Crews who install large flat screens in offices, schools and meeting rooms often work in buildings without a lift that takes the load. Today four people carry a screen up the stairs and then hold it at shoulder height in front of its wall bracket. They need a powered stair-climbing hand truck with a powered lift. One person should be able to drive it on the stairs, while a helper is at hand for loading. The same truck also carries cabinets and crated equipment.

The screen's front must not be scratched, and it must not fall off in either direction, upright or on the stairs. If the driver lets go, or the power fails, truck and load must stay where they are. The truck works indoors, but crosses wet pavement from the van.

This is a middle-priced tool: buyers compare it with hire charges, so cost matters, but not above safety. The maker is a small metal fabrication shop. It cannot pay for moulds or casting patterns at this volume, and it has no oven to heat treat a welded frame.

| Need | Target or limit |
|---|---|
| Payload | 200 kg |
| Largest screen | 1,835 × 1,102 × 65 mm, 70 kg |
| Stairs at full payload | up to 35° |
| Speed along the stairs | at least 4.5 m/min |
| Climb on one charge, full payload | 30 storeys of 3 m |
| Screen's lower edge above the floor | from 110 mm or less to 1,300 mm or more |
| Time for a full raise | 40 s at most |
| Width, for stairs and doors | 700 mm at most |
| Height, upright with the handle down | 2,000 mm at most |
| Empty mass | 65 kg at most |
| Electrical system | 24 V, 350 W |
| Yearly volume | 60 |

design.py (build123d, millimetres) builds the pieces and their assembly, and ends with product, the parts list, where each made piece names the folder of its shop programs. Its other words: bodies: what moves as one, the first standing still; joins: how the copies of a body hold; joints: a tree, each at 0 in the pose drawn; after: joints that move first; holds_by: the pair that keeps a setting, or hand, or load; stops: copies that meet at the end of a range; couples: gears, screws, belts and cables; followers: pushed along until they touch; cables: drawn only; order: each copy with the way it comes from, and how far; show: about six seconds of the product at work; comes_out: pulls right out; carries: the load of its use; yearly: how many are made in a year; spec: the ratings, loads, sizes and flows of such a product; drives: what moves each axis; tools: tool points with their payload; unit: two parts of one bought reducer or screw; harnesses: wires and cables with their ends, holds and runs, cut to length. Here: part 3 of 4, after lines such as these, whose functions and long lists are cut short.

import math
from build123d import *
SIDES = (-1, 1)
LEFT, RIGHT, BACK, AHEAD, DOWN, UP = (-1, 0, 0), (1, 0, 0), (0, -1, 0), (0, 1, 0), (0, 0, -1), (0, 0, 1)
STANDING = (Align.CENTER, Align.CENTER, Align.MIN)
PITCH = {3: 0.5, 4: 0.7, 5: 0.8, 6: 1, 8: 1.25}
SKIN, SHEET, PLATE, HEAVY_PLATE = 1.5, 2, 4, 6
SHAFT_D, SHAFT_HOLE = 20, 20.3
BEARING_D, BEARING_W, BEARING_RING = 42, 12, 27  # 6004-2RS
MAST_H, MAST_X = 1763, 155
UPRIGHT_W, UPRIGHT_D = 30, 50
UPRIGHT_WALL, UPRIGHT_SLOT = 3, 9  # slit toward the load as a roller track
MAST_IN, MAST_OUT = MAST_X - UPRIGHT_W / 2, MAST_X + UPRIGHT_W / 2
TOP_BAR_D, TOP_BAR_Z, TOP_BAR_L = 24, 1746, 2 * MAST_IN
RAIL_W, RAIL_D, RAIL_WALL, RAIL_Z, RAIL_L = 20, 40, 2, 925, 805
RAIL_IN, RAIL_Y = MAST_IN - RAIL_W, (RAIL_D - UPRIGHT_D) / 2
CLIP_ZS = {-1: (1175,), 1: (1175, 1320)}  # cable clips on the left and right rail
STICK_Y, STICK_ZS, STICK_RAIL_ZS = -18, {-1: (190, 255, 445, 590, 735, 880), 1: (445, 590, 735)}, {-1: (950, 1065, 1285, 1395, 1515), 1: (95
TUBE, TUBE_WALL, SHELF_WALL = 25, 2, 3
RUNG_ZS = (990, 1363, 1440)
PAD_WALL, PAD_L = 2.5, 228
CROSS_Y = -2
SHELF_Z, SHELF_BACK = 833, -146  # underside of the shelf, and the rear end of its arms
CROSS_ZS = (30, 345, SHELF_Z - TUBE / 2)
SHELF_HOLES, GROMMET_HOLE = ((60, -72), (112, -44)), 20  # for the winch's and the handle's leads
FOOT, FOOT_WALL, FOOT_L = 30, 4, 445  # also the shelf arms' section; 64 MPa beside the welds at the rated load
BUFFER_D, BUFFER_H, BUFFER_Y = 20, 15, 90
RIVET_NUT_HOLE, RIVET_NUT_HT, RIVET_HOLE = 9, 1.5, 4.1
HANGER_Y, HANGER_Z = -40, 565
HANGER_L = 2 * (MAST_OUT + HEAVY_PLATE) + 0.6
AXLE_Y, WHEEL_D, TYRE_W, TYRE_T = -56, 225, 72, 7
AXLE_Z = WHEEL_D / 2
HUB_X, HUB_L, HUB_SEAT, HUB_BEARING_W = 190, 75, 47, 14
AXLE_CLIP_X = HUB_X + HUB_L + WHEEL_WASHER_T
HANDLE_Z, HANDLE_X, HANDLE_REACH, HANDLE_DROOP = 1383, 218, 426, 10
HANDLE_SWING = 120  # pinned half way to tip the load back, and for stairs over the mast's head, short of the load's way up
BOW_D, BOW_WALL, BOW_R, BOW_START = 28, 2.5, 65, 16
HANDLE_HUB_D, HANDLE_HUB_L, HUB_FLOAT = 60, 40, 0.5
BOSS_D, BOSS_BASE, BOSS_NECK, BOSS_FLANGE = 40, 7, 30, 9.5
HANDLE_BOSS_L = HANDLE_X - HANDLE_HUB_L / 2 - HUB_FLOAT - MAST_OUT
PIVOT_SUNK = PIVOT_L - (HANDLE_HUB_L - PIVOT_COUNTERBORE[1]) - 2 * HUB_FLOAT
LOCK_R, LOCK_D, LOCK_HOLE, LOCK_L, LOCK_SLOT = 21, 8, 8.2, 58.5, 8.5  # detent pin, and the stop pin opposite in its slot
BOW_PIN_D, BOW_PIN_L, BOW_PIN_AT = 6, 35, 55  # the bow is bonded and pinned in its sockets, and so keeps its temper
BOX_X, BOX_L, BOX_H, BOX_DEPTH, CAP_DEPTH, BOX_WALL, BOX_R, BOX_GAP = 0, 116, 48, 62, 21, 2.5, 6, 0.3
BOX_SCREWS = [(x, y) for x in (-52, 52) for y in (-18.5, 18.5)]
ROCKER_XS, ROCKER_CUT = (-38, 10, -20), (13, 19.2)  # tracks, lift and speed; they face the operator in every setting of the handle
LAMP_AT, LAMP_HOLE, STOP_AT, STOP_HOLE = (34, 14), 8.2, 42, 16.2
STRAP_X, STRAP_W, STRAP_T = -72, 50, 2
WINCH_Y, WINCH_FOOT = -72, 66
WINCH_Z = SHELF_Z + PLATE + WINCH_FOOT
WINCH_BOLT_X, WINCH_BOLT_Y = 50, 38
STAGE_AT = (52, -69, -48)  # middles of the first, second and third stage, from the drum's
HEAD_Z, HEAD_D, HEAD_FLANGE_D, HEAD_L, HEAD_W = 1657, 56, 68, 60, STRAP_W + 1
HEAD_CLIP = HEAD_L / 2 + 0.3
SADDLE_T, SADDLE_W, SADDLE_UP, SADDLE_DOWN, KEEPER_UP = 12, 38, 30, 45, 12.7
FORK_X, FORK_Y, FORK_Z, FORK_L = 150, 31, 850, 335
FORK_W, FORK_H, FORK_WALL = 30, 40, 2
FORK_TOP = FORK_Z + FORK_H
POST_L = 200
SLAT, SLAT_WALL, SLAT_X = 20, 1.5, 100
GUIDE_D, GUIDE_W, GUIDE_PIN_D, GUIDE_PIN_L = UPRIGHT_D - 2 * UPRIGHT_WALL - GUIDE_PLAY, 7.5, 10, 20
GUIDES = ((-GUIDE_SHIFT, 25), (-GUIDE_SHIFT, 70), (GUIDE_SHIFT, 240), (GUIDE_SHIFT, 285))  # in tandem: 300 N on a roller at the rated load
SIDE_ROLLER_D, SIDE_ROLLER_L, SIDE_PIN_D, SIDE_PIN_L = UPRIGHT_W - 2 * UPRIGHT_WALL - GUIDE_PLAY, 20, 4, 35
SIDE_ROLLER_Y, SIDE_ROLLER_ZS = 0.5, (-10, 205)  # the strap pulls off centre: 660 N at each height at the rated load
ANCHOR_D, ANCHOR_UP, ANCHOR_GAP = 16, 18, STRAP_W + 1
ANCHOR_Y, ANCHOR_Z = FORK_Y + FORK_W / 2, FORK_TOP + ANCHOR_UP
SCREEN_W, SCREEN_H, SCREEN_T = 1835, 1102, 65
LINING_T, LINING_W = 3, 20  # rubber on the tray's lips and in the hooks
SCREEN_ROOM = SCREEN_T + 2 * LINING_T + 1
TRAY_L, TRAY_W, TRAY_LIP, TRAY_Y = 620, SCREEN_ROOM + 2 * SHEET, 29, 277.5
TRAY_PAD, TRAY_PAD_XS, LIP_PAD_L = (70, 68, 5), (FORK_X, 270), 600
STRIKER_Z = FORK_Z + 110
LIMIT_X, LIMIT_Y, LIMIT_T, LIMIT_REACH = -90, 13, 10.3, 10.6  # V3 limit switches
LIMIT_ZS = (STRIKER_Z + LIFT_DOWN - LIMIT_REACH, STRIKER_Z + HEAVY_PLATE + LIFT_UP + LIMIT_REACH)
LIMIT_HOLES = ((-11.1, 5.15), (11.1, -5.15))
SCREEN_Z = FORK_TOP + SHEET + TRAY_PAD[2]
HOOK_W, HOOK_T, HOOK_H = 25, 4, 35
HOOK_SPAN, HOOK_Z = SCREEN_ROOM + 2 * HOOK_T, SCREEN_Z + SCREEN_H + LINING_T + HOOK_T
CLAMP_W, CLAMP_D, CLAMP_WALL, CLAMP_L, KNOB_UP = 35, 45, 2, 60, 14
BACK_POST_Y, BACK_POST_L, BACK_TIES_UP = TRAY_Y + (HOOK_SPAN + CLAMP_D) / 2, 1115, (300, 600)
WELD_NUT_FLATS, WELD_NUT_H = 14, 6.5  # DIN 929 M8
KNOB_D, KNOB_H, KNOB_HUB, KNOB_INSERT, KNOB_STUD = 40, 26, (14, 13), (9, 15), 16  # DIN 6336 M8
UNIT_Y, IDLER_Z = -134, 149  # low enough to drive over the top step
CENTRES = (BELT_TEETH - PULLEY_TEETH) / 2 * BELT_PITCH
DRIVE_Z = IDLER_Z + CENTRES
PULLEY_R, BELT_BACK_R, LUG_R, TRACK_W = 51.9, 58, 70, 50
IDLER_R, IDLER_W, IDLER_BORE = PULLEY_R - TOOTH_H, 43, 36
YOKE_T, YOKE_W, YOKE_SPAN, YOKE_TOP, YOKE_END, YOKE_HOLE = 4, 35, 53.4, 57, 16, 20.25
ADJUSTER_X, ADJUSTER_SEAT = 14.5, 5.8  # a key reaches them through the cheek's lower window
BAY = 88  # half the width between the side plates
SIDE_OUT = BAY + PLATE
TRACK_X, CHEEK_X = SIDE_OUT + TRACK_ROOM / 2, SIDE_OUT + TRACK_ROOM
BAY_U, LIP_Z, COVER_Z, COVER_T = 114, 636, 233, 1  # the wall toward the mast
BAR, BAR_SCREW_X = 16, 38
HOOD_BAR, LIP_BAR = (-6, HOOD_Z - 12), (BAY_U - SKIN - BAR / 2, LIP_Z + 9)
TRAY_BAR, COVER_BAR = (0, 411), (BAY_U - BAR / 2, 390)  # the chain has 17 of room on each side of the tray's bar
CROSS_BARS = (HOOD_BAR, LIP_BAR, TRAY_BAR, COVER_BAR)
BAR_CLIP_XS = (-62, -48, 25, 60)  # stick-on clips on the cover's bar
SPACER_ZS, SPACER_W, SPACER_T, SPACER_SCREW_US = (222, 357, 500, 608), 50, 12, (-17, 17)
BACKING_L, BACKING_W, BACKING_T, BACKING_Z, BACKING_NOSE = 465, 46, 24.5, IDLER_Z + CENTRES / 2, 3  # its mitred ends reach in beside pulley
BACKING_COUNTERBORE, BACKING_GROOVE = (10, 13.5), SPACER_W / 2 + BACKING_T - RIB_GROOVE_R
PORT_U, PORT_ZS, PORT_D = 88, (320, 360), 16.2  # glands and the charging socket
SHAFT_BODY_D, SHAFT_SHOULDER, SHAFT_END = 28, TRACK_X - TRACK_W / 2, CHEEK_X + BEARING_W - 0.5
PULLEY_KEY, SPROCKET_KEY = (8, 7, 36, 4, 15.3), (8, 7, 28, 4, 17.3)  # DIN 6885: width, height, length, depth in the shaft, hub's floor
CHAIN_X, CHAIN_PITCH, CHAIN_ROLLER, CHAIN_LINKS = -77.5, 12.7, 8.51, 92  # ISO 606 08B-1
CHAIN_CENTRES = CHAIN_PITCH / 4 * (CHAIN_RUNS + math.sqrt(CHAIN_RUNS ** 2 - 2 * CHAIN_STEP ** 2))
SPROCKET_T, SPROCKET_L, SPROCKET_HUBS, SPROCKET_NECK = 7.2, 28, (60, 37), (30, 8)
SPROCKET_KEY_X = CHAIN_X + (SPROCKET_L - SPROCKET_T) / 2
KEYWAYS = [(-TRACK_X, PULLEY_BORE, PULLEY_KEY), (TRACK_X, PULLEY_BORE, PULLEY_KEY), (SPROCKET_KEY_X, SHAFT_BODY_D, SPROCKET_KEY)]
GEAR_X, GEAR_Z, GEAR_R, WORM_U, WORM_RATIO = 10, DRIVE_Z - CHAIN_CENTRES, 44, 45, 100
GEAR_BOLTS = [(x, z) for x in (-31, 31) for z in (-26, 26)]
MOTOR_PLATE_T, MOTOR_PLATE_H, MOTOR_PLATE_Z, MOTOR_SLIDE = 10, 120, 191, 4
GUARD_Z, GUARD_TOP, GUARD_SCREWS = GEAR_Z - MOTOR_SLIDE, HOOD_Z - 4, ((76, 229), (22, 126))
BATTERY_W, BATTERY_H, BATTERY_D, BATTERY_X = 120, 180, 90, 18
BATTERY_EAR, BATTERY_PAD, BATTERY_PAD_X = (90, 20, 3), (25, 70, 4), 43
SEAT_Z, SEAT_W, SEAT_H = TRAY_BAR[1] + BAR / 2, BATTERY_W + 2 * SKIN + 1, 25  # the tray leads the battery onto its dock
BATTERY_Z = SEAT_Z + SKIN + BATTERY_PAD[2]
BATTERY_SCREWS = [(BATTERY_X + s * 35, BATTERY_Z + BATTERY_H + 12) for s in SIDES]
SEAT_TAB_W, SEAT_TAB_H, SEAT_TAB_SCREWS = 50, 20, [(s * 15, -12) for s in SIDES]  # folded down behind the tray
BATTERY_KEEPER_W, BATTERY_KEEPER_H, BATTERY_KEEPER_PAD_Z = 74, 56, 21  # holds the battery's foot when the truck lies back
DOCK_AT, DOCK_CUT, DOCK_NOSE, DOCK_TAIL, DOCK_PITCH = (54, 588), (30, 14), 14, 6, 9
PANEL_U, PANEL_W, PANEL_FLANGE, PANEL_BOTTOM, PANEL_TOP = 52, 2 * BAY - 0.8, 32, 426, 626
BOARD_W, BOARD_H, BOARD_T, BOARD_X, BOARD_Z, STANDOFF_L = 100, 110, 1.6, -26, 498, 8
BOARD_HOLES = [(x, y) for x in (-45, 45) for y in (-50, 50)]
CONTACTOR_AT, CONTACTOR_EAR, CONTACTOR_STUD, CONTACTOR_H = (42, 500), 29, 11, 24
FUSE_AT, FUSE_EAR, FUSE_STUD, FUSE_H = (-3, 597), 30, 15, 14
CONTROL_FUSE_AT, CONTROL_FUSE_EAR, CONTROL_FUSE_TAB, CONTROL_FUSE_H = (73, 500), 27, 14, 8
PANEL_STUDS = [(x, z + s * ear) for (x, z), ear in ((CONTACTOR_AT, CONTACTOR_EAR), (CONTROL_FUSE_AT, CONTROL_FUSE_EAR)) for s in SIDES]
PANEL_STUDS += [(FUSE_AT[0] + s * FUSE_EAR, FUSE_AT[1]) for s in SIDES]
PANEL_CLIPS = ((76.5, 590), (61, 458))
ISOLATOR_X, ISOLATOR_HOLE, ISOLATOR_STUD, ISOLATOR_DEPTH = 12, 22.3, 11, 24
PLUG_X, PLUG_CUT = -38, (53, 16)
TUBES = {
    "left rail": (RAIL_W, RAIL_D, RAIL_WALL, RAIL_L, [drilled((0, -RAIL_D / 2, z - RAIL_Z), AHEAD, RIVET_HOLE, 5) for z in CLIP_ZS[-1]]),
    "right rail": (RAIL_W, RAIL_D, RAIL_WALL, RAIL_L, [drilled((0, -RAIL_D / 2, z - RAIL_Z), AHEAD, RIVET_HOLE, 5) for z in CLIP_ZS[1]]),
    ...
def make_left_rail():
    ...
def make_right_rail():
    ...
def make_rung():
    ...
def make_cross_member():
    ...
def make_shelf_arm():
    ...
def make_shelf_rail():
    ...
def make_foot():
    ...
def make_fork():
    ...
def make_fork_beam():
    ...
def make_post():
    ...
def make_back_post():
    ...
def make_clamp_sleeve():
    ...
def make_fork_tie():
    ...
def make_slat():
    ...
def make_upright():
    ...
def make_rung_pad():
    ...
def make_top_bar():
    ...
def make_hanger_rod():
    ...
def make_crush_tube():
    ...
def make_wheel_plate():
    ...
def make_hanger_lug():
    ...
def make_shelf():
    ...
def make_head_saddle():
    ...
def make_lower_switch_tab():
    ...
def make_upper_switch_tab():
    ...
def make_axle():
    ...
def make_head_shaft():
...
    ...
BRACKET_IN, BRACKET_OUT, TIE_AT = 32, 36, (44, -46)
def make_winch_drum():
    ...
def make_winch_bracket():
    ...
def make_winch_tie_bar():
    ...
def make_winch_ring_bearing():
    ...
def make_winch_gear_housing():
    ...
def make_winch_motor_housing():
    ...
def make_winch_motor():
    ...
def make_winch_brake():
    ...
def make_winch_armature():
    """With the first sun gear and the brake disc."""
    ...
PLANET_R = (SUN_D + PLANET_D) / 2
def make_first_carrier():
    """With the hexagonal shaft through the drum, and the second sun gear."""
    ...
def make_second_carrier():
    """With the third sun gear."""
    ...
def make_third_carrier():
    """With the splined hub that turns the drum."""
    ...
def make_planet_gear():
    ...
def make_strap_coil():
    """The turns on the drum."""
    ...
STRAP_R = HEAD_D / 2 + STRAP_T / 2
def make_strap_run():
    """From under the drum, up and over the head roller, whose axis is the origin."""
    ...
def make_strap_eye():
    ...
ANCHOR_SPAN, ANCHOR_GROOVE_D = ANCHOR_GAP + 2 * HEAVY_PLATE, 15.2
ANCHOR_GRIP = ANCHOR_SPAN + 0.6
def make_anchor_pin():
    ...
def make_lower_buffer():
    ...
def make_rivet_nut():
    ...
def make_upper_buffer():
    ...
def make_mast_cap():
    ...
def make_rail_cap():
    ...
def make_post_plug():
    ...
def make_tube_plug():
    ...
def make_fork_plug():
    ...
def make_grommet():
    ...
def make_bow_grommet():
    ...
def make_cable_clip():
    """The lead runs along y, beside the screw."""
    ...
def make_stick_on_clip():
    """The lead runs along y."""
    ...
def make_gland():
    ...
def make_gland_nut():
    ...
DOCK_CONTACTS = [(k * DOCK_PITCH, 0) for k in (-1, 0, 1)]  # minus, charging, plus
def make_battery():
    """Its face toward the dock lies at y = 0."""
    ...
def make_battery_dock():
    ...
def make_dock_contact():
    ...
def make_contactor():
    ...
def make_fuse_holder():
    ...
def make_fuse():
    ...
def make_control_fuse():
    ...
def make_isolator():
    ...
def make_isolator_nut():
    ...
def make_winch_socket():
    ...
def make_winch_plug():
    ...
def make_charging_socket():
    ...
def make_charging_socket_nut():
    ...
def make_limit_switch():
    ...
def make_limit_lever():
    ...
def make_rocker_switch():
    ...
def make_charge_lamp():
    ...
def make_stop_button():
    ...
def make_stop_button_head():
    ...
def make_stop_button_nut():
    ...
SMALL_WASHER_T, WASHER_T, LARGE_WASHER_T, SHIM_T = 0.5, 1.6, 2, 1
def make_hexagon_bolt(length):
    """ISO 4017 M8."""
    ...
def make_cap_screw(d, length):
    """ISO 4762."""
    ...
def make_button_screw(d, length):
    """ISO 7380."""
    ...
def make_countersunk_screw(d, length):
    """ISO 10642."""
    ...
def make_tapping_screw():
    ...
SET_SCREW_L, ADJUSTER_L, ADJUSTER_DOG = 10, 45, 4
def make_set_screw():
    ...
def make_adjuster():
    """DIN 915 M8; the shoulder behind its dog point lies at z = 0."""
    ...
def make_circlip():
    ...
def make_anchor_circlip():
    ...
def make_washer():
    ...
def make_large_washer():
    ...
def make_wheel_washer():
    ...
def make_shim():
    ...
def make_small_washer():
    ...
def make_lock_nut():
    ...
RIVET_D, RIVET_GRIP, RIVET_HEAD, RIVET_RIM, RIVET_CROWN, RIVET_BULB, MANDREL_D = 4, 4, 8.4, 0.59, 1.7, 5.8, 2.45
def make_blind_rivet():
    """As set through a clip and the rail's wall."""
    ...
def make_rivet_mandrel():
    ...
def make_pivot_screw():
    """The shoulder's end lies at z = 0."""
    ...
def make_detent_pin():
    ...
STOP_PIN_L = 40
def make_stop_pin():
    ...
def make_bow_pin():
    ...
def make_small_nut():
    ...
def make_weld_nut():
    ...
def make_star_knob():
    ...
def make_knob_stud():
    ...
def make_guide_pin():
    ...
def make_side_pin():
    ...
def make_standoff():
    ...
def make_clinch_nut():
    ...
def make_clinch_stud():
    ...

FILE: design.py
# ---------------------------------------------------------------- the load

GLASS_W, GLASS_H, GLASS_Z, GLASS_DEPTH = SCREEN_W - 100, SCREEN_H - 140, 45, 10
SCREEN_HANDLE_ZS, SCREEN_HANDLE_SPAN, SCREEN_HANDLE_RISE = (520, 885), 160, 42


def make_screen():
    with BuildPart() as screen:
        Box(SCREEN_W, SCREEN_T, SCREEN_H, align=STANDING)
        fillet(screen.edges(), 6)
        with Locations((0, -SCREEN_T / 2, 32)):
            Box(SCREEN_W - 64, 12, SCREEN_H - 70, align=STANDING, mode=Mode.SUBTRACT)
        with Locations((0, -SCREEN_T / 2, GLASS_Z - 2)):
            Box(GLASS_W + 4, 2 * GLASS_DEPTH, GLASS_H + 4, align=STANDING, mode=Mode.SUBTRACT)
    return screen.part


def make_screen_glass():
    with BuildPart() as glass:
        Box(GLASS_W, 4, GLASS_H, align=(Align.CENTER, Align.MAX, Align.MIN))
    return glass.part


def make_screen_handle():
    with BuildPart() as handle:
        with BuildSketch():
            Ellipse(SCREEN_HANDLE_RISE, SCREEN_HANDLE_SPAN / 2)
            Ellipse(SCREEN_HANDLE_RISE - 9, SCREEN_HANDLE_SPAN / 2 - 12, mode=Mode.SUBTRACT)
            split(bisect_by=Plane.YZ)
        extrude(amount=6, both=True)
    return handle.part


# ---------------------------------------------------------------- places

def at(point, z_dir=UP, x_dir=None):
    return Location(Plane(point, x_dir=x_dir, z_dir=z_dir))


def across(x, y=0, z=0):
    """The piece's z along the axle, its y up."""
    return at((x, y, z), RIGHT, AHEAD)


def forward(x, y, z):
    """The piece's z toward the load, its y up."""
    return at((x, y, z), AHEAD, LEFT)


def rearward(x, y, z):
    return at((x, y, z), BACK, RIGHT)


def pair(x, y, z, way=1):
    """Left and right, the piece's z outward (or inward, with way -1)."""
    return [at((s * x, y, z), (s * way, 0, 0), AHEAD) for s in SIDES]


def plate_pair(x, t, y=0, z=0):
    """Two like plates whose inner faces lie at x from the middle."""
    return [across(-x - t, y, z), across(x, y, z)]


def on_crawler(x, places, way=1):
    return [p for u, z in places for p in pair(x, UNIT_Y + u, z, way)]


def above(places, height):
    return [p * Pos(0, 0, height) for p in places]


FLIP = Rot(0, 180, 0)
HANDLE = Pos(0, 0, HANDLE_Z) * Rot(HANDLE_DROOP, 0, 0)
BOX = HANDLE * rearward(BOX_X, -HANDLE_REACH, 0)
LOCKS = [HANDLE * at((s * (HANDLE_X + HANDLE_HUB_L / 2), 0, LOCK_R), (s, 0, 0), DOWN) for s in SIDES]
STOP = BOX * at((BOX_L / 2, 0, STOP_AT), RIGHT, UP)
ROCKERS = [BOX * at((x, 0, BOX_DEPTH), UP, AHEAD) for x in ROCKER_XS]
LAMP = BOX * at((*LAMP_AT, BOX_DEPTH), UP, AHEAD)
WINCH = across(STRAP_X, WINCH_Y, WINCH_Z)
HEAD = across(STRAP_X, 0, HEAD_Z)
ANCHOR = across(STRAP_X, ANCHOR_Y, ANCHOR_Z)
LIMITS = [forward(LIMIT_X, LIMIT_Y, LIMIT_ZS[0]), at((LIMIT_X, LIMIT_Y + LIMIT_T, LIMIT_ZS[1]), BACK, LEFT)]
LIMIT_SCREWS = {k: [forward(LIMIT_X - x, LIMIT_Y, z + facing * y) for x, y in LIMIT_HOLES] for k, z, facing in zip((1, 2), LIMIT_ZS, (1, -1))}
DRIVE = across(0, UNIT_Y, DRIVE_Z)
CHAIN = at((CHAIN_X, UNIT_Y, DRIVE_Z), RIGHT, DOWN)
LOWEST_PIN = max(chain_pins(), key=lambda p: p.X)
OUTPUT = at((GEAR_X, UNIT_Y, GEAR_Z), RIGHT, (0, LOWEST_PIN.Y, CHAIN_CENTRES - LOWEST_PIN.X))
WORM = Pos(GEAR_X, UNIT_Y + WORM_U, GEAR_Z)
SPROCKETS = [DRIVE * Pos(0, 0, CHAIN_X), OUTPUT * Pos(0, 0, CHAIN_X - GEAR_X)]
PANEL_Y = UNIT_Y + PANEL_U
BOARD = forward(BOARD_X, PANEL_Y + STANDOFF_L, BOARD_Z)
CONTACTOR = at((CONTACTOR_AT[0], PANEL_Y + SHEET, CONTACTOR_AT[1]), AHEAD, UP)
FUSE = forward(FUSE_AT[0], PANEL_Y + SHEET, FUSE_AT[1])
CONTROL_FUSE = at((CONTROL_FUSE_AT[0], PANEL_Y + SHEET, CONTROL_FUSE_AT[1]), AHEAD, UP)
DOCK = rearward(DOCK_AT[0], PANEL_Y, DOCK_AT[1])
BATTERY_SEAT = Pos(BATTERY_X, UNIT_Y + TRAY_BAR[0], SEAT_Z)
BATTERY_KEEPER = BATTERY_SEAT * rearward(0, SEAT_TAB_U, 0)
LAPS = [Pos(0, UNIT_Y, 0) * p for p in LAP_SCREWS]
ISOLATOR, PLUG = (Pos(x, UNIT_Y, 0) * DECK for x in (ISOLATOR_X, PLUG_X))
PORTS = on_crawler(SIDE_OUT, [(PORT_U, z) for z in PORT_ZS])
GLANDS, CHARGE = [PORTS[0], PORTS[2], PORTS[3]], PORTS[1]
CLIPS = [at((s * (RAIL_IN + RAIL_W / 2), -UPRIGHT_D / 2, z), BACK, (s, 0, 0)) for s in SIDES for z in CLIP_ZS[s]]
STICKS = {(s, z): at((s * MAST_IN, STICK_Y, z), (-s, 0, 0), AHEAD) for s in SIDES for z in STICK_ZS[s]}
STICKS |= {(s, z): rearward(s * (RAIL_IN + RAIL_W / 2), -UPRIGHT_D / 2, z) for s in SIDES for z in STICK_RAIL_ZS[s]}
GUIDE_AXES = [across(s * MAST_X, y, FORK_Z + z) for s in SIDES for y, z in GUIDES]
SIDE_AXES = [forward(s * MAST_X, SIDE_ROLLER_Y, FORK_Z + z) for s in SIDES for z in SIDE_ROLLER_ZS]
BACK_POSTS = [Pos(s * FORK_X, BACK_POST_Y, FORK_TOP) for s in SIDES]
HOOKS = [Pos(s * FORK_X, TRAY_Y, HOOK_Z) for s in SIDES]
HOOK_LININGS = [at((0, 0, -HOOK_T), DOWN, RIGHT), *[at((0, s * SCREEN_ROOM / 2, LINING_W / 2 - HOOK_H), (0, -s, 0), RIGHT) for s in SIDES]]
KNOB_AXES = pair(FORK_X, BACK_POST_Y, HOOK_Z - CLAMP_L + KNOB_UP)
IDLERS, HOUSINGS = pair(TRACK_X, UNIT_Y, IDLER_Z), pair(CHEEK_X, UNIT_Y, DRIVE_Z)
BEARINGS = {"shaft": HOUSINGS, "idler": [p * turn * Pos(0, 0, IDLER_W / 2 - BEARING_W) for p in IDLERS for turn in (Pos(), FLIP)],
            "head": above([HEAD * FLIP, HEAD], HEAD_L / 2 - BEARING_W)}
ADJUSTERS = [Pos(s * TRACK_X + k * ADJUSTER_X, UNIT_Y, IDLER_Z + YOKE_TOP) for s in SIDES for k in SIDES]
WASHERS = {
    "winch": [at((STRAP_X + s * WINCH_BOLT_X, WINCH_Y + k * WINCH_BOLT_Y, SHELF_Z), DOWN) for s in SIDES for k in SIDES],
    "top bar": pair(MAST_OUT, 0, TOP_BAR_Z),
}
LARGE_WASHERS = {
    "shaft": above(HOUSINGS, BEARING_W),
    "idler": pair(CHEEK_X + PLATE, UNIT_Y, IDLER_Z),
    "hanger": pair(HANGER_L / 2, HANGER_Y, HANGER_Z),
    "gearmotor": [forward(GEAR_X + x, UNIT_Y + BAY_U, GEAR_Z + z) for x, z in GEAR_BOLTS],
}

# Where each piece's copies stand, in the order of their numbers; fasteners are grouped by what they hold.
PLACES = {
    "Upright": [Pos(s * MAST_X, 0, 0) for s in SIDES],
    "Left rail": [Pos(-RAIL_IN - RAIL_W / 2, RAIL_Y, RAIL_Z)],
    "Right rail": [Pos(RAIL_IN + RAIL_W / 2, RAIL_Y, RAIL_Z)],
    "Rung": [across(-RAIL_IN, RAIL_Y, z) for z in RUNG_ZS],
    "Rung pad": [across(-PAD_L / 2, RAIL_Y, z) for z in RUNG_ZS],
    "Cross member": [across(-MAST_IN, CROSS_Y, z) for z in CROSS_ZS],
    "Foot": [forward(s * MAST_X, UPRIGHT_D / 2, FOOT / 2) for s in SIDES],
    "Wheel plate": plate_pair(MAST_OUT, HEAVY_PLATE),
    "Hanger lug": plate_pair(MAST_OUT, HEAVY_PLATE, HANGER_Y, HANGER_Z),
    "Shelf arm": [forward(s * MAST_X, SHELF_BACK, SHELF_Z - FOOT / 2) for s in SIDES],
    "Shelf rail": [across(-MAST_IN, SHELF_BACK + TUBE / 2, CROSS_ZS[2])],
    "Shelf": [Pos(0, 0, SHELF_Z)],
    "Head saddle": plate_pair(RAIL_IN - SADDLE_T, SADDLE_T, 0, HEAD_Z),
    "Lower switch tab": [rearward(LIMIT_X, LIMIT_Y, LIMIT_ZS[0])],
    "Upper switch tab": [rearward(LIMIT_X, LIMIT_Y, LIMIT_ZS[1])],
    "Top bar": [across(0, 0, TOP_BAR_Z)],
    "Crush tube": pair(MAST_IN + UPRIGHT_WALL, 0, TOP_BAR_Z),
    "Head shaft": [across(0, 0, HEAD_Z)],
    "Head roller": [HEAD],
    "Axle": [across(0, AXLE_Y, AXLE_Z)],
    "Hanger rod": [across(0, HANGER_Y, HANGER_Z)],
    "Spacer sleeve": {"hanger": pair(SIDE_OUT, HANGER_Y, HANGER_Z), "axle": pair(SIDE_OUT, AXLE_Y, AXLE_Z)},
    "Wheel spacer": pair(MAST_OUT + HEAVY_PLATE, AXLE_Y, AXLE_Z),
    "Handle boss": [HANDLE * Rot(90 - HANDLE_SWING / 2, 0, 0) * p for p in pair(MAST_OUT, 0, 0)],
    "Handle hub": [HANDLE * p for p in pair(HANDLE_X - HANDLE_HUB_L / 2, 0, 0)],
    "Handle socket": [HANDLE * rearward(s * HANDLE_X, -BOW_START, 0) for s in SIDES],
    "Handle bow": [HANDLE],
    "Switch box": [BOX],
    "Switch box cap": [BOX * FLIP],
    "Fork": [forward(s * FORK_X, FORK_Y, FORK_Z + FORK_H / 2) for s in SIDES],
    "Fork beam": [across(FORK_W / 2 - FORK_X, ANCHOR_Y, FORK_Z + FORK_H / 2)],
    "Fork tie": [across(FORK_W / 2 - FORK_X, FORK_Y + FORK_W + TUBES["slat"][3] + TUBE / 2, FORK_TOP - TUBE / 2),
                 *[across(FORK_W / 2 - FORK_X, BACK_POST_Y, FORK_TOP + up) for up in BACK_TIES_UP]],
    "Slat": [forward(s * SLAT_X, FORK_Y + FORK_W, FORK_TOP - SLAT / 2) for s in SIDES],
    "Post": [Pos(s * FORK_X, ANCHOR_Y, FORK_TOP) for s in SIDES],
    "Back post": BACK_POSTS,
    "Clamp sleeve": [at((s * FORK_X, BACK_POST_Y, HOOK_Z - CLAMP_L), UP, (s, 0, 0)) for s in SIDES],
    "Clamp hook": HOOKS,
    "Hook pad": {s: [hook * p for p in HOOK_LININGS] for s, hook in zip(SIDES, HOOKS)},
    "Blade": plate_pair(MAST_X - HEAVY_PLATE / 2, HEAVY_PLATE, 0, FORK_Z),
    "Anchor lug": [ANCHOR * Pos(0, 0, z) for z in (-ANCHOR_SPAN / 2, ANCHOR_GAP / 2)],
    "Striker": [Pos(0, 0, STRIKER_Z)],
    "Guide roller": [p * turn * Pos(0, 0, HEAVY_PLATE / 2 + 0.3) for p in GUIDE_AXES for turn in (FLIP, Pos())],
    "Side roller": above(SIDE_AXES, -SIDE_ROLLER_L / 2),
    "Screen tray": [Pos(0, TRAY_Y, FORK_TOP)],
    "Screen pad": [Pos(s * x, TRAY_Y, FORK_TOP + SHEET) for x in TRAY_PAD_XS for s in SIDES],
    "Lip pad": [at((0, TRAY_Y + s * SCREEN_ROOM / 2, FORK_TOP + TRAY_LIP - LINING_W / 2), (0, -s, 0), RIGHT) for s in SIDES],
    "Left side plate": [across(-SIDE_OUT, UNIT_Y)],
    "Right side plate": [across(BAY, UNIT_Y)],
    "Left cheek": [across(-CHEEK_X - PLATE, UNIT_Y)],
    "Right cheek": [across(CHEEK_X, UNIT_Y)],
    "Cross bar": [at((0, UNIT_Y + u, z), facing, RIGHT) for (u, z), facing in zip(CROSS_BARS, (BACK, AHEAD, UP, AHEAD))],
    "Motor plate": [rearward(0, UNIT_Y + BAY_U, MOTOR_PLATE_Z)],
    "Tension spacer": [Pos(s * TRACK_X, UNIT_Y, SPACER_ZS[0]) for s in SIDES],
    "Track spacer": [Pos(s * TRACK_X, UNIT_Y, z) for s in SIDES for z in SPACER_ZS[1:]],
    "Backing rail": [at((s * TRACK_X, UNIT_Y - SPACER_W / 2, BACKING_Z), BACK, UP) for s in SIDES],
    "Chain guard": [across(-BAY, UNIT_Y)],
    "Hood": [Pos(0, UNIT_Y, 0)],
    "Deck": [Pos(0, UNIT_Y, 0)],
    "Service cover": [forward(0, UNIT_Y + BAY_U, 0)],
    "Battery tray": [BATTERY_SEAT],
    "Battery clamp": [Pos(0, PANEL_Y, 0)],
    "Battery keeper": [BATTERY_KEEPER],
    "Battery pad": {"tray": [BATTERY_SEAT * Pos(s * BATTERY_PAD_X, 0, SKIN) for s in SIDES], "keeper": [BATTERY_KEEPER * at((0, BATTERY_KEEPER_PAD_Z, 0), DOWN, AHEAD)]},
    "Controller": [BOARD],
    "Drive shaft": [DRIVE],
    "Drive pulley": pair(TRACK_X, UNIT_Y, DRIVE_Z),
    "Bearing housing": HOUSINGS,
    "Idler": IDLERS,
    "Idler axle": pair(CHEEK_X, UNIT_Y, IDLER_Z),
    "Idler yoke": [Pos(s * TRACK_X, UNIT_Y, IDLER_Z) for s in SIDES],
    "Track": plate_pair(SHAFT_SHOULDER, TRACK_W, UNIT_Y, IDLER_Z + CENTRES / 2),
    **{name: pair(HUB_X + HUB_L / 2, AXLE_Y, AXLE_Z) for name in ("Wheel rim", "Wheel bearings", "Tyre")},
    "Gear case": [Pos(GEAR_X, UNIT_Y, GEAR_Z)],
    **{name: [WORM] for name in ("Track motor", "Track brake", "Worm shaft")},
    "Worm wheel": above([OUTPUT], -10),
    "Output shaft": [OUTPUT],
    "Output bearing": [OUTPUT * Pos(0, 0, x) for x in OUTPUT_BEARINGS],
    "Worm bearing": [WORM * Pos(0, 0, z) for z in WORM_BEARINGS],
    "Output seal": above([OUTPUT], GEAR_NECK),
    "Chain": [CHAIN],
    "Shaft sprocket": SPROCKETS[:1],
    "Motor sprocket": SPROCKETS[1:],
    "Pulley key": [DRIVE * at((d / 2 - key[3], 0, z), RIGHT, UP) for z, d, key in KEYWAYS[:2]],
    "Sprocket key": [DRIVE * at((d / 2 - key[3], 0, z), RIGHT, UP) for z, d, key in KEYWAYS[2:]],
    "Output key": [OUTPUT * at((SHAFT_D / 2 - OUTPUT_KEY[3], 0, SPROCKET_KEY_X - GEAR_X), RIGHT, UP)],
    "Bearing inner ring": BEARINGS,
    "Bearing outer ring": BEARINGS,
    **{name: [WINCH] for name in ("Winch drum", "Winch gear housing", "Winch motor housing", "Winch motor", "Winch brake", "Winch armature", "First carrier", "Second carrier", "Third carrier", "Strap coil")},
    **{name: [WINCH * FLIP, WINCH] for name in ("Winch bracket", "Winch ring bearing")},
    "Winch tie bar": [WINCH * Pos(s * TIE_AT[0], TIE_AT[1]) for s in SIDES],
    "Planet gear": [WINCH * Rot(0, 0, a) * Pos(PLANET_R, 0, z - 6) for z in STAGE_AT for a in (0, 120, 240)],
    "Strap run": [HEAD],
    "Strap eye": [ANCHOR],
    "Anchor pin": above([ANCHOR], ANCHOR_SPAN / 2),
    "Anchor circlip": above([ANCHOR * FLIP], ANCHOR_GRIP - ANCHOR_SPAN / 2),
    "Guide pin": above(GUIDE_AXES, -GUIDE_PIN_L / 2),
    "Side pin": above(SIDE_AXES, -SIDE_PIN_L / 2),
    "Weld nut": above(KNOB_AXES, CLAMP_W / 2),
    **{name: above(KNOB_AXES, FORK_W / 2 + KNOB_STUD) for name in ("Star knob", "Knob stud")},
    "Rivet nut": [Pos(s * MAST_X, BUFFER_Y, FOOT) for s in SIDES],
    "Lower buffer": [Pos(s * MAST_X, BUFFER_Y, FOOT + RIVET_NUT_HT) for s in SIDES],
    "Upper buffer": pair(MAST_IN + UPRIGHT_WALL, 0, TOP_BAR_Z),
    "Mast cap": [Pos(s * MAST_X, 0, MAST_H) for s in SIDES],
    "Rail cap": [Pos(s * (RAIL_IN + RAIL_W / 2), RAIL_Y, RAIL_Z + RAIL_L) for s in SIDES],
    "Tube plug": [forward(s * MAST_X, UPRIGHT_D / 2 + FOOT_L, FOOT / 2) for s in SIDES] + [rearward(s * MAST_X, SHELF_BACK, SHELF_Z - FOOT / 2) for s in SIDES],

    "Post plug": [Pos(s * FORK_X, ANCHOR_Y, FORK_TOP + POST_L) for s in SIDES],
    "Fork plug": [forward(s * FORK_X, FORK_Y + FORK_L, FORK_Z + FORK_H / 2) for s in SIDES] + above(BACK_POSTS, BACK_POST_L),
    "Grommet": [Pos(x, y, SHELF_Z) for x, y in SHELF_HOLES],
    "Bow grommet": [HANDLE * at(hole["at"], hole["along"]) * FLIP for hole in BOW_LEAD_HOLES],
    "Cable clip": CLIPS,
    "Stick-on clip": {"mast": list(STICKS.values()), "bar": [rearward(x, UNIT_Y + COVER_BAR[0] - BAR / 2, COVER_BAR[1]) for x in BAR_CLIP_XS],
                      "panel": [forward(x, PANEL_Y + SHEET, z) for x, z in PANEL_CLIPS]},
    "Gland": GLANDS,
    "Gland nut": above([p * FLIP for p in GLANDS], PLATE),
    "Battery": [Pos(BATTERY_X, PANEL_Y, BATTERY_Z)],
    "Battery dock": [DOCK],
    "Dock contact": [DOCK * Pos(x, y) for x, y in DOCK_CONTACTS],
    "Contactor": [CONTACTOR],
    "Fuse holder": [FUSE],
    "Fuse": above([FUSE], FUSE_H),
    "Control fuse": [CONTROL_FUSE],
    **{name: [ISOLATOR] for name in ("Isolator", "Isolator nut")},
    **{name: [PLUG] for name in ("Winch socket", "Winch plug")},
    "Charging socket": [CHARGE],
    "Charging socket nut": above([CHARGE * FLIP], PLATE),
    **{name: LIMITS for name in ("Limit switch", "Limit lever")},
    "Run switch": ROCKERS[:2],
    "Speed switch": ROCKERS[2:],
    "Charge lamp": [LAMP],
    **{name: [STOP] for name in ("Stop button", "Stop button head")},
    "Stop button nut": above([STOP * FLIP], BOX_WALL),
    "Washer M8": WASHERS,
    "Large washer M8": LARGE_WASHERS,
    "Bolt M8x16": above(WASHERS["winch"], WASHER_T),
    "Bolt M8x20": {k: above(LARGE_WASHERS[k], LARGE_WASHER_T) for k in ("shaft", "idler", "hanger")},
    "Bolt M8x25": above(LARGE_WASHERS["gearmotor"], LARGE_WASHER_T),
    "Bolt M8x50": above(WASHERS["top bar"], WASHER_T),
    "Pivot screw": [HANDLE * p for p in pair(MAST_OUT + HANDLE_BOSS_L - PIVOT_SUNK, 0, 0)],
    "Detent pin": LOCKS,
    "Stop pin": [HANDLE * p * Rot(0, 0, 90) for p in pair(MAST_OUT + HANDLE_BOSS_L - BOSS_FLANGE + STOP_PIN_L, 0, -LOCK_R)],
    "Bow pin": [HANDLE * p for p in pair(HANDLE_X + BOW_PIN_L / 2, -BOW_PIN_AT, 0)],
    "Cap screw M5x35": [rearward(s * (RAIL_IN - SADDLE_T / 2), -SADDLE_W / 2, HEAD_Z + KEEPER_UP) for s in SIDES],
    "Cap screw M5x20": {s: [rearward(s * TRACK_X, UNIT_Y - SPACER_W / 2 - BACKING_T + BACKING_COUNTERBORE[1], z) for z in SPACER_ZS] for s in SIDES},
    "Button screw M5x16": {"side": on_crawler(SIDE_OUT, [*CROSS_BARS, *MOTOR_PLATE_EDGE]), "cheek": on_crawler(CHEEK_X + PLATE, SPACER_SCREWS)},
    "Button screw M5x12": {
        "hood": [rearward(s * BAR_SCREW_X, UNIT_Y + HOOD_FOOT_U, HOOD_BAR[1]) for s in SIDES],
        "deck": [forward(0, UNIT_Y + BAY_U, LIP_BAR[1])],
        "tray": [BATTERY_SEAT * Pos(x, u, SKIN) for x, u in SEAT_SCREWS],
        "cover": [forward(x, UNIT_Y + BAY_U + COVER_T, z) for x, z in COVER_SCREWS],
    },
    "Button screw M4x8": {
        "guard": [across(PLATE - BAY, UNIT_Y + u, z) for u, z in GUARD_SCREWS],
        "battery": [rearward(x, PANEL_Y - BATTERY_EAR[2], z) for x, z in BATTERY_SCREWS],
        "hood": LAPS,
        "keeper": [BATTERY_KEEPER * Pos(x, z, SHEET) for x, z in SEAT_TAB_SCREWS],
    },
    **{name: above(CLIPS, RIVET_GRIP - RAIL_WALL) for name in ("Blind rivet", "Rivet mandrel")},
    "Button screw M3x20": {k: above(places, LIMIT_T) for k, places in LIMIT_SCREWS.items()},
    "Washer M3": {k: above([p * FLIP for p in places], PLATE) for k, places in LIMIT_SCREWS.items()},
    "Lock nut M3": {k: above([p * FLIP for p in places], PLATE + SMALL_WASHER_T) for k, places in LIMIT_SCREWS.items()},
    "Button screw M3x6": [BOARD * Pos(x, y, BOARD_T) for x, y in BOARD_HOLES],
    "Countersunk screw M5x16": on_crawler(BAY, SPACER_SCREWS, -1),
    "Countersunk screw M4x12": [p * Pos(x, y) * FLIP for x, y in HOUSING_SCREWS for p in HOUSINGS],
    "Countersunk screw M4x10": on_crawler(SIDE_OUT, PANEL_SCREWS),
    "Tapping screw": [BOX * FLIP * Pos(x, y, CAP_SEAT) for x, y in BOX_SCREWS],
    "Set screw": [p * at((d / 2 - key[3] + key[1] + SET_SCREW_L, 0, SPROCKET_L / 2), RIGHT) for p, d, key in zip(SPROCKETS, (SHAFT_BODY_D, SHAFT_D), (SPROCKET_KEY, OUTPUT_KEY))],
    "Adjuster": ADJUSTERS,
    "Nut M4": [forward(x, PANEL_Y + SHEET + 2, z) for x, z in PANEL_STUDS],
    "Wheel washer": pair(HUB_X + HUB_L, AXLE_Y, AXLE_Z),
    "Shim": {"idler": above(BEARINGS["idler"], BEARING_W), "pulley": above(HOUSINGS, -2 * SHIM_T), "bearing": above(HOUSINGS, -SHIM_T)},
    "Circlip": {"axle": pair(AXLE_CLIP_X, AXLE_Y, AXLE_Z), "head": above([HEAD * FLIP, HEAD], HEAD_CLIP)},
    "Clinch nut": {
        "flange": on_crawler(PANEL_W / 2 - SHEET, PANEL_SCREWS, -1),
        "battery": [forward(x, PANEL_Y + SHEET, z) for x, z in BATTERY_SCREWS],
        "deck": above([p * FLIP for p in LAPS], 2 * SKIN),
        "tray": [BATTERY_KEEPER * Pos(x, z, -SKIN) * FLIP for x, z in SEAT_TAB_SCREWS],
    },
    "Clinch stud": [forward(x, PANEL_Y, z) for x, z in PANEL_STUDS],
    "Standoff": [forward(x, PANEL_Y, z) for x, z in PANEL_STANDOFFS],
    "Screen": [Pos(0, TRAY_Y, SCREEN_Z)],
    "Screen glass": [Pos(0, TRAY_Y - SCREEN_T / 2 + GLASS_DEPTH, SCREEN_Z + GLASS_Z)],
    "Screen handle": [at((s * SCREEN_W / 2, TRAY_Y + 18, SCREEN_Z + z), AHEAD, (s, 0, 0)) for s in SIDES for z in SCREEN_HANDLE_ZS],
}


def numbered(piece, use=None):
    """Name and place of a piece's copies, or of those for one use."""
    groups = PLACES[piece] if isinstance(PLACES[piece], dict) else {None: PLACES[piece]}
    rows = [(key, place) for key, places in groups.items() for place in places]
    return {f"{piece}-{k}": place for k, (key, place) in enumerate(rows, 1) if use in (None, key)}


def placed(piece, shape):
    return [place * shape for place in numbered(piece).values()]


if __name__ == "__main__":
    assembly = Compound(children=[
        *placed("Upright", make_upright()),  # Upright
        *placed("Left rail", make_left_rail()),  # Left rail
        *placed("Right rail", make_right_rail()),  # Right rail
        *placed("Rung", make_rung()),  # Rung
        *placed("Rung pad", make_rung_pad()),  # Rung pad
        *placed("Cross member", make_cross_member()),  # Cross member
        *placed("Foot", make_foot()),  # Foot
        *placed("Wheel plate", make_wheel_plate()),  # Wheel plate
        *placed("Hanger lug", make_hanger_lug()),  # Hanger lug
        *placed("Shelf arm", make_shelf_arm()),  # Shelf arm
        *placed("Shelf rail", make_shelf_rail()),  # Shelf rail
        *placed("Shelf", make_shelf()),  # Shelf
        *placed("Head saddle", make_head_saddle()),  # Head saddle
        *placed("Lower switch tab", make_lower_switch_tab()),  # Lower switch tab
        *placed("Upper switch tab", make_upper_switch_tab()),  # Upper switch tab
        *placed("Top bar", make_top_bar()),  # Top bar
        *placed("Crush tube", make_crush_tube()),  # Crush tube
        *placed("Head shaft", make_head_shaft()),  # Head shaft
        *placed("Head roller", make_head_roller()),  # Head roller
        *placed("Axle", make_axle()),  # Axle
        *placed("Hanger rod", make_hanger_rod()),  # Hanger rod
        *placed("Spacer sleeve", make_spacer_sleeve()),  # Spacer sleeve
        *placed("Wheel spacer", make_wheel_spacer()),  # Wheel spacer
        *placed("Handle boss", make_handle_boss()),  # Handle boss
        *placed("Handle hub", make_handle_hub()),  # Handle hub
        *placed("Handle socket", make_handle_socket()),  # Handle socket
        *placed("Handle bow", make_handle_bow()),  # Handle bow
        *placed("Switch box", make_switch_box()),  # Switch box
        *placed("Switch box cap", make_switch_box_cap()),  # Switch box cap
        *placed("Fork", make_fork()),  # Fork
        *placed("Fork beam", make_fork_beam()),  # Fork beam
        *placed("Fork tie", make_fork_tie()),  # Fork tie
        *placed("Slat", make_slat()),  # Slat
        *placed("Post", make_post()),  # Post
        *placed("Back post", make_back_post()),  # Back post
        *placed("Clamp sleeve", make_clamp_sleeve()),  # Clamp sleeve
        *placed("Clamp hook", make_clamp_hook()),  # Clamp hook
        *placed("Hook pad", make_hook_pad()),  # Hook pad
        *placed("Blade", make_blade()),  # Blade
        *placed("Anchor lug", make_anchor_lug()),  # Anchor lug
        *placed("Striker", make_striker()),  # Striker
        *placed("Guide roller", make_guide_roller()),  # Guide roller
        *placed("Side roller", make_side_roller()),  # Side roller
        *placed("Screen tray", make_screen_tray()),  # Screen tray
        *placed("Screen pad", make_screen_pad()),  # Screen pad
        *placed("Lip pad", make_lip_pad()),  # Lip pad
        *placed("Left side plate", make_left_side_plate()),  # Left side plate
        *placed("Right side plate", make_right_side_plate()),  # Right side plate
        *placed("Left cheek", make_left_cheek()),  # Left cheek
        *placed("Right cheek", make_right_cheek()),  # Right cheek
        *placed("Cross bar", make_cross_bar()),  # Cross bar
        *placed("Motor plate", make_motor_plate()),  # Motor plate
        *placed("Tension spacer", make_tension_spacer()),  # Tension spacer
        *placed("Track spacer", make_track_spacer()),  # Track spacer
        *placed("Backing rail", make_backing_rail()),  # Backing rail
        *placed("Chain guard", make_chain_guard()),  # Chain guard
        *placed("Hood", make_hood()),  # Hood
        *placed("Deck", make_deck()),  # Deck
        *placed("Service cover", make_service_cover()),  # Service cover
        *placed("Battery tray", make_battery_tray()),  # Battery tray
        *placed("Battery clamp", make_battery_clamp()),  # Battery clamp
        *placed("Battery keeper", make_battery_keeper()),  # Battery keeper
        *placed("Battery pad", make_battery_pad()),  # Battery pad
        *placed("Controller", make_controller()),  # Controller
        *placed("Drive shaft", make_drive_shaft()),  # Drive shaft
        *placed("Drive pulley", make_drive_pulley()),  # Drive pulley
        *placed("Bearing housing", make_bearing_housing()),  # Bearing housing
        *placed("Idler", make_idler()),  # Idler
        *placed("Idler axle", make_idler_axle()),  # Idler axle
        *placed("Idler yoke", make_idler_yoke()),  # Idler yoke
        *placed("Track", make_track()),  # Track
        *placed("Wheel rim", make_wheel_rim()),  # Wheel rim
        *placed("Wheel bearings", make_wheel_bearings()),  # Wheel bearings
        *placed("Tyre", make_tyre()),  # Tyre
        *placed("Gear case", make_gear_case()),  # Gear case
        *placed("Track motor", make_track_motor()),  # Track motor
        *placed("Track brake", make_track_brake()),  # Track brake
        *placed("Worm shaft", make_worm_shaft()),  # Worm shaft
        *placed("Worm wheel", make_worm_wheel()),  # Worm wheel
        *placed("Output shaft", make_output_shaft()),  # Output shaft
        *placed("Output bearing", make_output_bearing()),  # Output bearing
        *placed("Worm bearing", make_worm_bearing()),  # Worm bearing
        *placed("Output seal", make_output_seal()),  # Output seal
        *placed("Chain", make_chain()),  # Chain
        *placed("Shaft sprocket", make_shaft_sprocket()),  # Shaft sprocket
        *placed("Motor sprocket", make_motor_sprocket()),  # Motor sprocket
        *placed("Pulley key", make_pulley_key()),  # Pulley key
        *placed("Sprocket key", make_sprocket_key()),  # Sprocket key
        *placed("Output key", make_output_key()),  # Output key
        *placed("Bearing inner ring", make_bearing_inner_ring()),  # Bearing inner ring
        *placed("Bearing outer ring", make_bearing_outer_ring()),  # Bearing outer ring
        *placed("Winch drum", make_winch_drum()),  # Winch drum
        *placed("Winch gear housing", make_winch_gear_housing()),  # Winch gear housing
        *placed("Winch motor housing", make_winch_motor_housing()),  # Winch motor housing
        *placed("Winch motor", make_winch_motor()),  # Winch motor
        *placed("Winch brake", make_winch_brake()),  # Winch brake
        *placed("Winch armature", make_winch_armature()),  # Winch armature
        *placed("First carrier", make_first_carrier()),  # First carrier
        *placed("Second carrier", make_second_carrier()),  # Second carrier
        *placed("Third carrier", make_third_carrier()),  # Third carrier
        *placed("Strap coil", make_strap_coil()),  # Strap coil
        *placed("Winch bracket", make_winch_bracket()),  # Winch bracket
        *placed("Winch ring bearing", make_winch_ring_bearing()),  # Winch ring bearing
        *placed("Winch tie bar", make_winch_tie_bar()),  # Winch tie bar
        *placed("Planet gear", make_planet_gear()),  # Planet gear
        *placed("Strap run", make_strap_run()),  # Strap run
        *placed("Strap eye", make_strap_eye()),  # Strap eye
        *placed("Anchor pin", make_anchor_pin()),  # Anchor pin
        *placed("Anchor circlip", make_anchor_circlip()),  # Anchor circlip
        *placed("Guide pin", make_guide_pin()),  # Guide pin
        *placed("Side pin", make_side_pin()),  # Side pin
        *placed("Weld nut", make_weld_nut()),  # Weld nut
        *placed("Star knob", make_star_knob()),  # Star knob
        *placed("Knob stud", make_knob_stud()),  # Knob stud
        *placed("Rivet nut", make_rivet_nut()),  # Rivet nut
        *placed("Lower buffer", make_lower_buffer()),  # Lower buffer
        *placed("Upper buffer", make_upper_buffer()),  # Upper buffer
        *placed("Mast cap", make_mast_cap()),  # Mast cap
        *placed("Rail cap", make_rail_cap()),  # Rail cap
        *placed("Tube plug", make_tube_plug()),  # Tube plug
        *placed("Post plug", make_post_plug()),  # Post plug
        *placed("Fork plug", make_fork_plug()),  # Fork plug
        *placed("Grommet", make_grommet()),  # Grommet
        *placed("Bow grommet", make_bow_grommet()),  # Bow grommet
        *placed("Cable clip", make_cable_clip()),  # Cable clip
        *placed("Stick-on clip", make_stick_on_clip()),  # Stick-on clip
        *placed("Gland", make_gland()),  # Gland
        *placed("Gland nut", make_gland_nut()),  # Gland nut
        *placed("Battery", make_battery()),  # Battery
        *placed("Battery dock", make_battery_dock()),  # Battery dock
        *placed("Dock contact", make_dock_contact()),  # Dock contact
        *placed("Contactor", make_contactor()),  # Contactor
        *placed("Fuse holder", make_fuse_holder()),  # Fuse holder
        *placed("Fuse", make_fuse()),  # Fuse
        *placed("Control fuse", make_control_fuse()),  # Control fuse
        *placed("Isolator", make_isolator()),  # Isolator
        *placed("Isolator nut", make_isolator_nut()),  # Isolator nut
        *placed("Winch socket", make_winch_socket()),  # Winch socket
        *placed("Winch plug", make_winch_plug()),  # Winch plug
        *placed("Charging socket", make_charging_socket()),  # Charging socket
        *placed("Charging socket nut", make_charging_socket_nut()),  # Charging socket nut
        *placed("Limit switch", make_limit_switch()),  # Limit switch
        *placed("Limit lever", make_limit_lever()),  # Limit lever
        *placed("Run switch", make_rocker_switch()),  # Run switch
        *placed("Speed switch", make_rocker_switch()),  # Speed switch
        *placed("Charge lamp", make_charge_lamp()),  # Charge lamp
        *placed("Stop button", make_stop_button()),  # Stop button
        *placed("Stop button head", make_stop_button_head()),  # Stop button head
        *placed("Stop button nut", make_stop_button_nut()),  # Stop button nut
        *placed("Washer M8", make_washer()),  # Washer M8
        *placed("Large washer M8", make_large_washer()),  # Large washer M8
        *placed("Bolt M8x16", make_hexagon_bolt(16)),  # Bolt M8x16
        *placed("Bolt M8x20", make_hexagon_bolt(20)),  # Bolt M8x20
        *placed("Bolt M8x25", make_hexagon_bolt(25)),  # Bolt M8x25
        *placed("Bolt M8x50", make_hexagon_bolt(50)),  # Bolt M8x50
        *placed("Pivot screw", make_pivot_screw()),  # Pivot screw
        *placed("Detent pin", make_detent_pin()),  # Detent pin
        *placed("Stop pin", make_stop_pin()),  # Stop pin
        *placed("Bow pin", make_bow_pin()),  # Bow pin
        *placed("Cap screw M5x35", make_cap_screw(5, 35)),  # Cap screw M5x35
        *placed("Cap screw M5x20", make_cap_screw(5, 20)),  # Cap screw M5x20
        *placed("Button screw M5x16", make_button_screw(5, 16)),  # Button screw M5x16
        *placed("Button screw M5x12", make_button_screw(5, 12)),  # Button screw M5x12
        *placed("Button screw M4x8", make_button_screw(4, 8)),  # Button screw M4x8
        *placed("Blind rivet", make_blind_rivet()),  # Blind rivet
        *placed("Rivet mandrel", make_rivet_mandrel()),  # Rivet mandrel
        *placed("Button screw M3x20", make_button_screw(3, 20)),  # Button screw M3x20
        *placed("Washer M3", make_small_washer()),  # Washer M3
        *placed("Lock nut M3", make_lock_nut()),  # Lock nut M3
        *placed("Button screw M3x6", make_button_screw(3, 6)),  # Button screw M3x6
        *placed("Countersunk screw M5x16", make_countersunk_screw(5, 16)),  # Countersunk screw M5x16
        *placed("Countersunk screw M4x12", make_countersunk_screw(4, 12)),  # Countersunk screw M4x12
        *placed("Countersunk screw M4x10", make_countersunk_screw(4, 10)),  # Countersunk screw M4x10
        *placed("Tapping screw", make_tapping_screw()),  # Tapping screw
        *placed("Set screw", make_set_screw()),  # Set screw
        *placed("Adjuster", make_adjuster()),  # Adjuster
        *placed("Nut M4", make_small_nut()),  # Nut M4
        *placed("Wheel washer", make_wheel_washer()),  # Wheel washer
        *placed("Shim", make_shim()),  # Shim
        *placed("Circlip", make_circlip()),  # Circlip
        *placed("Clinch nut", make_clinch_nut()),  # Clinch nut
        *placed("Clinch stud", make_clinch_stud()),  # Clinch stud
        *placed("Standoff", make_standoff()),  # Standoff
        *placed("Screen", make_screen()),  # Screen
        *placed("Screen glass", make_screen_glass()),  # Screen glass
        *placed("Screen handle", make_screen_handle()),  # Screen handle
    ])


# ---------------------------------------------------------------- product

def names(*pieces):
    return [name for piece in pieces for name in numbered(piece)]


def some(piece, *numbers):
    return [f"{piece}-{k}" for k in numbers]


def point(place, x=0, y=0, z=0):
    return [round(v, 3) for v in (place * Pos(x, y, z)).position]


def way(place, direction=UP):
    return [round(v, 4) + 0 for v in (place * Pos(*direction)).position - place.position]


def put(copies, direction=None, travel=40):
    step = {"put": [copies] if isinstance(copies, str) else list(copies)}
    return {**step, "from": list(direction), "travel": travel} if direction else step


def fit(piece, use=None, travel=25, only=None):
    """Steps that bring copies in along their own z, one step for each direction."""
    steps = {}
    for name, place in numbered(piece, use).items():
        steps.setdefault(tuple(way(place)), []).append(name)
    return [put(copies, direction, travel) for direction, copies in steps.items() if only in (None, direction)]


def made(material, finish, *pieces, **more):
    return {p: {"folder": p.lower().replace(" ", "_"), "material": material, "finish": finish, **more} for p in pieces}


def bought(name, material, finish, grams, **more):
    return {"bought": name, "material": material, "finish": finish, "grams": grams, **more}


def thread(male, d, start, end, pitch=None):
    return {"male": male, "d": d, "pitch": pitch or PITCH[d], "from": list(start), "to": list(end)}


def hinge(name, on, place, **more):
    return {"name": name, "type": "hinge", "on": on, "moves": name, "at": point(place), "axis": way(place), **more}


def lifted(mm):
    return {"lift": mm, "head roller": round(math.degrees(mm / STRAP_R))}


def unpinned(mm):
    return {"left pin": mm, "right pin": mm}


def joined(kind, first, second):
    """Joins two lists of copies in turn; a single copy on one side is joined to all on the other."""
    count = max(len(first), len(second))
    return [[first[k * len(first) // count], second[k * len(second) // count], kind] for k in range(count)]


ALLOY, SHEET_ALLOY = "aluminium 6061-T6", "aluminium 5052-H32"
WHEEL_UNIT = "sack truck wheel with ribbed 4-ply air tyre 2.80/2.50-4, bolted steel rim and ball bearings for a 20 axle, 135 kg"
GEAR_UNIT = "DC motor 24 V 350 W 3000 rpm with thermal switch, 2 N m spring brake and worm gearbox 100:1, 61 N m"
WINCH_UNIT = "strap winch with DC motor 24 V 250 W, thermal switch on its own leads, 1 N m spring brake and planetary gearbox 216:1, 300 kg"
STRAP_UNIT = "free end of the winch strap, polyester webbing band 50 x 2 with a sewn eye, 20 kN"
STRAP_RED = "#c0303c fabric"
LIMIT_UNIT = "sealed lever microswitch V3, long lever 50 mm, NC, 5 A, with lead"
STOP_UNIT = "latching mushroom stop switch for a 16 mm hole, short body, 1 NC, 24 V 3 A"
FUSE_UNIT = "MIDI fuse 23 A 32 V in its holder, M5 studs"
GLAND_UNIT = "nylon dome gland M16 x 1.5 with 10 mm thread and lock nut, for leads of 4 to 8 mm"
ISOLATOR_UNIT = "battery isolator switch 48 V 50 A, 22 mm panel hole"
DOCK_UNIT = "snap-in panel connector for the pack, 3 blade contacts with solder cups, 40 A"
CHARGE_UNIT = "round charging socket M16 x 1, 3 female contacts with solder cups, 7 A"
KNOB_UNIT = "star knob 40, M8x16 stud, DIN 6336"
RIVET_UNIT = "blind rivet 4 x 8, dome, aluminium, grip 3 to 5"
GEARMOTOR = ("Gear case", "Track motor", "Track brake", "Worm shaft", "Worm wheel", "Output shaft", "Output bearing", "Worm bearing", "Output seal")
WINCH_PARTS = ("Winch bracket", "Winch tie bar", "Winch ring bearing", "Winch drum", "Winch gear housing", "Winch motor housing", "Winch motor", "Winch brake",
               "Winch armature", "First carrier", "Second carrier", "Third carrier", "Planet gear", "Strap coil")

PIECES = {
    **made(ALLOY, "aluminium", "Upright", "Left rail", "Right rail", "Rung", "Cross member", "Foot", "Wheel plate", "Hanger lug", "Shelf arm", "Shelf rail", "Shelf",
           "Head saddle", "Lower switch tab", "Upper switch tab", "Hanger rod", "Handle boss", "Handle hub", "Handle socket", "Handle bow",
           "Left side plate", "Right side plate", "Left cheek", "Right cheek", "Cross bar", "Motor plate", "Bearing housing"),
    **made(ALLOY, "#1e1e20 anodised", "Top bar", "Head roller", "Track spacer", "Tension spacer"),
    **made(SHEET_ALLOY, "aluminium", "Hood", "Deck", "Service cover", "Battery tray", "Battery clamp", "Battery keeper"),
    **made("mild steel S235", "#c4c9c8 paint", "Fork beam", "Fork tie", "Slat", "Post", "Anchor lug", "Striker", "Screen tray", "Clamp sleeve", "Clamp hook"),
    **made("structural steel S355", "#c4c9c8 paint", "Blade", "Fork", "Back post"),
    **made("stainless steel 304", "stainless steel", "Crush tube"),
    **made("steel C45", "zinc steel", "Idler axle", "Head shaft"),
    **made("structural steel S355", "zinc steel", "Axle"),
    **made("alloy steel 42CrMo4", "zinc steel", "Drive shaft"),
    **made("mild steel S235", "black paint", "Idler yoke"),
    **made("acetal (POM)", "black plastic", "Spacer sleeve", "Wheel spacer", "Idler"),
    **made("acetal (POM)", "white plastic", "Guide roller", "Side roller"),
    **made("HDPE", "white plastic", "Backing rail"),
    **made("PA12", "black plastic", "Switch box", "Switch box cap", "Chain guard"),
    **made("rubber EPDM", "black rubber", "Rung pad", "Screen pad", "Lip pad", "Hook pad"),
    **made("foam", "black rubber", "Battery pad"),
    **made("FR4", "green", "Controller"),
    "Track": bought("endless timing belt 540 H, 50 wide, glass cords, nylon-faced teeth, with guide rib and 18 vulcanised cleats", "rubber CR", "black rubber", 1030),
    "Drive pulley": bought("timing pulley 26 H for a 50 belt with guide rib, bore 24, keyway 8", ALLOY, "anodised aluminium", 550),
    "Wheel rim": bought(WHEEL_UNIT, "mild steel S235", "dark grey paint", 780),
    "Wheel bearings": bought(WHEEL_UNIT, "bearing steel", "steel", 242),
    "Tyre": bought(WHEEL_UNIT, "rubber", "black rubber", 730),
    "Gear case": bought(GEAR_UNIT, "aluminium A380", "#77725a paint", 850, threads=[thread(False, 8, (x, GEAR_FOOT_U, z), (x, GEAR_FOOT_U - 14, z)) for x, z in GEAR_BOLTS]),
    "Track motor": bought(GEAR_UNIT, "steel", "black paint", 1350),
    "Track brake": bought(GEAR_UNIT, "steel", "zinc steel", 550),
    "Worm shaft": bought(GEAR_UNIT, "steel", "steel", 1100),
    "Worm wheel": bought(GEAR_UNIT, "phosphor bronze", "bronze", 450),
    "Output shaft": bought(GEAR_UNIT, "steel C45", "steel", 285),
    "Output bearing": bought(GEAR_UNIT, "bearing steel", "steel", 106),
    "Worm bearing": bought(GEAR_UNIT, "bearing steel", "steel", 37),
    "Output seal": bought(GEAR_UNIT, "rubber NBR", "black rubber", 7),
    "Chain": bought("roller chain 08B-1, simplex, 92 pitches", "steel", "steel", 810),
    "Shaft sprocket": bought("sprocket 08B-1, 20 teeth, bore 28, keyway 8", "steel C45", "steel", 575, threads=[thread(False, 6, (SPROCKET_HUBS[0] / 2, 0, SPROCKET_L / 2), (SPROCKET_KEY[4], 0, SPROCKET_L / 2))]),
    "Motor sprocket": bought("sprocket 08B-1, 11 hardened teeth, bore 20, keyway 6", "steel C45", "steel", 160, threads=[thread(False, 6, (SPROCKET_HUBS[1] / 2, 0, SPROCKET_L / 2), (OUTPUT_KEY[4], 0, SPROCKET_L / 2))]),
    "Pulley key": bought("parallel key DIN 6885 A 8 x 7 x 36", "steel C45", "steel", 15),
    "Sprocket key": bought("parallel key DIN 6885 A 8 x 7 x 28", "steel C45", "steel", 12),
    "Output key": bought("parallel key DIN 6885 A 6 x 6 x 22", "steel C45", "steel", 6),
    "Bearing inner ring": {"bought": "BEARING 6004", "grams": 24},
    "Bearing outer ring": {"bought": "BEARING 6004", "grams": 45},
    "Winch bracket": bought(WINCH_UNIT, "steel", "black paint", 380, threads=[thread(False, 8, (s * WINCH_BOLT_Y, -WINCH_FOOT, WINCH_BOLT_X), (s * WINCH_BOLT_Y, 11 - WINCH_FOOT, WINCH_BOLT_X)) for s in SIDES]),
    "Winch tie bar": bought(WINCH_UNIT, "steel", "brass", 50),
    "Winch ring bearing": bought(WINCH_UNIT, "PA6", "white plastic", 4),
    "Winch drum": bought(WINCH_UNIT, "steel", "zinc steel", 700),
    "Winch gear housing": bought(WINCH_UNIT, "PA6-GF30", "black plastic", 180),
    "Winch motor housing": bought(WINCH_UNIT, "PA6-GF30", "#1b2150 plastic", 200),
    "Winch motor": bought(WINCH_UNIT, "steel", "chrome", 900),
    "Winch brake": bought(WINCH_UNIT, "steel", "black paint", 380),
    "Winch armature": bought(WINCH_UNIT, "steel", "steel", 750),
    "First carrier": bought(WINCH_UNIT, "steel", "steel", 210),
    "Second carrier": bought(WINCH_UNIT, "steel", "steel", 170),
    "Third carrier": bought(WINCH_UNIT, "steel", "steel", 200),
    "Planet gear": bought(WINCH_UNIT, "sintered steel", "steel", 50),
    "Strap coil": bought(WINCH_UNIT, "fabric", STRAP_RED, 90),  # the winch comes with its strap wound on
    "Strap run": bought(STRAP_UNIT, "fabric", STRAP_RED, 80, flexible=True),
    "Strap eye": bought(STRAP_UNIT, "fabric", STRAP_RED, 20, flexible=True),
    "Anchor pin": bought("headed clevis pin 16 x 70 with a circlip groove", "steel", "zinc steel", 125),
    "Anchor circlip": bought("retaining ring for a 16 shaft, DIN 471", "spring steel", "blackened steel", 0.8, flexible=True),
    "Guide pin": {"bought": "ISO2338 10x20"},
    "Side pin": {"bought": "ISO2338 4x35"},
    "Weld nut": bought("hexagon weld nut DIN 929 M8, unplated", "mild steel", "#c4c9c8 paint", 6, threads=[thread(False, 8, (0, 0, 0), (0, 0, WELD_NUT_H))]),
    "Star knob": bought(KNOB_UNIT, "PA6-GF30", "black plastic", 16.5),
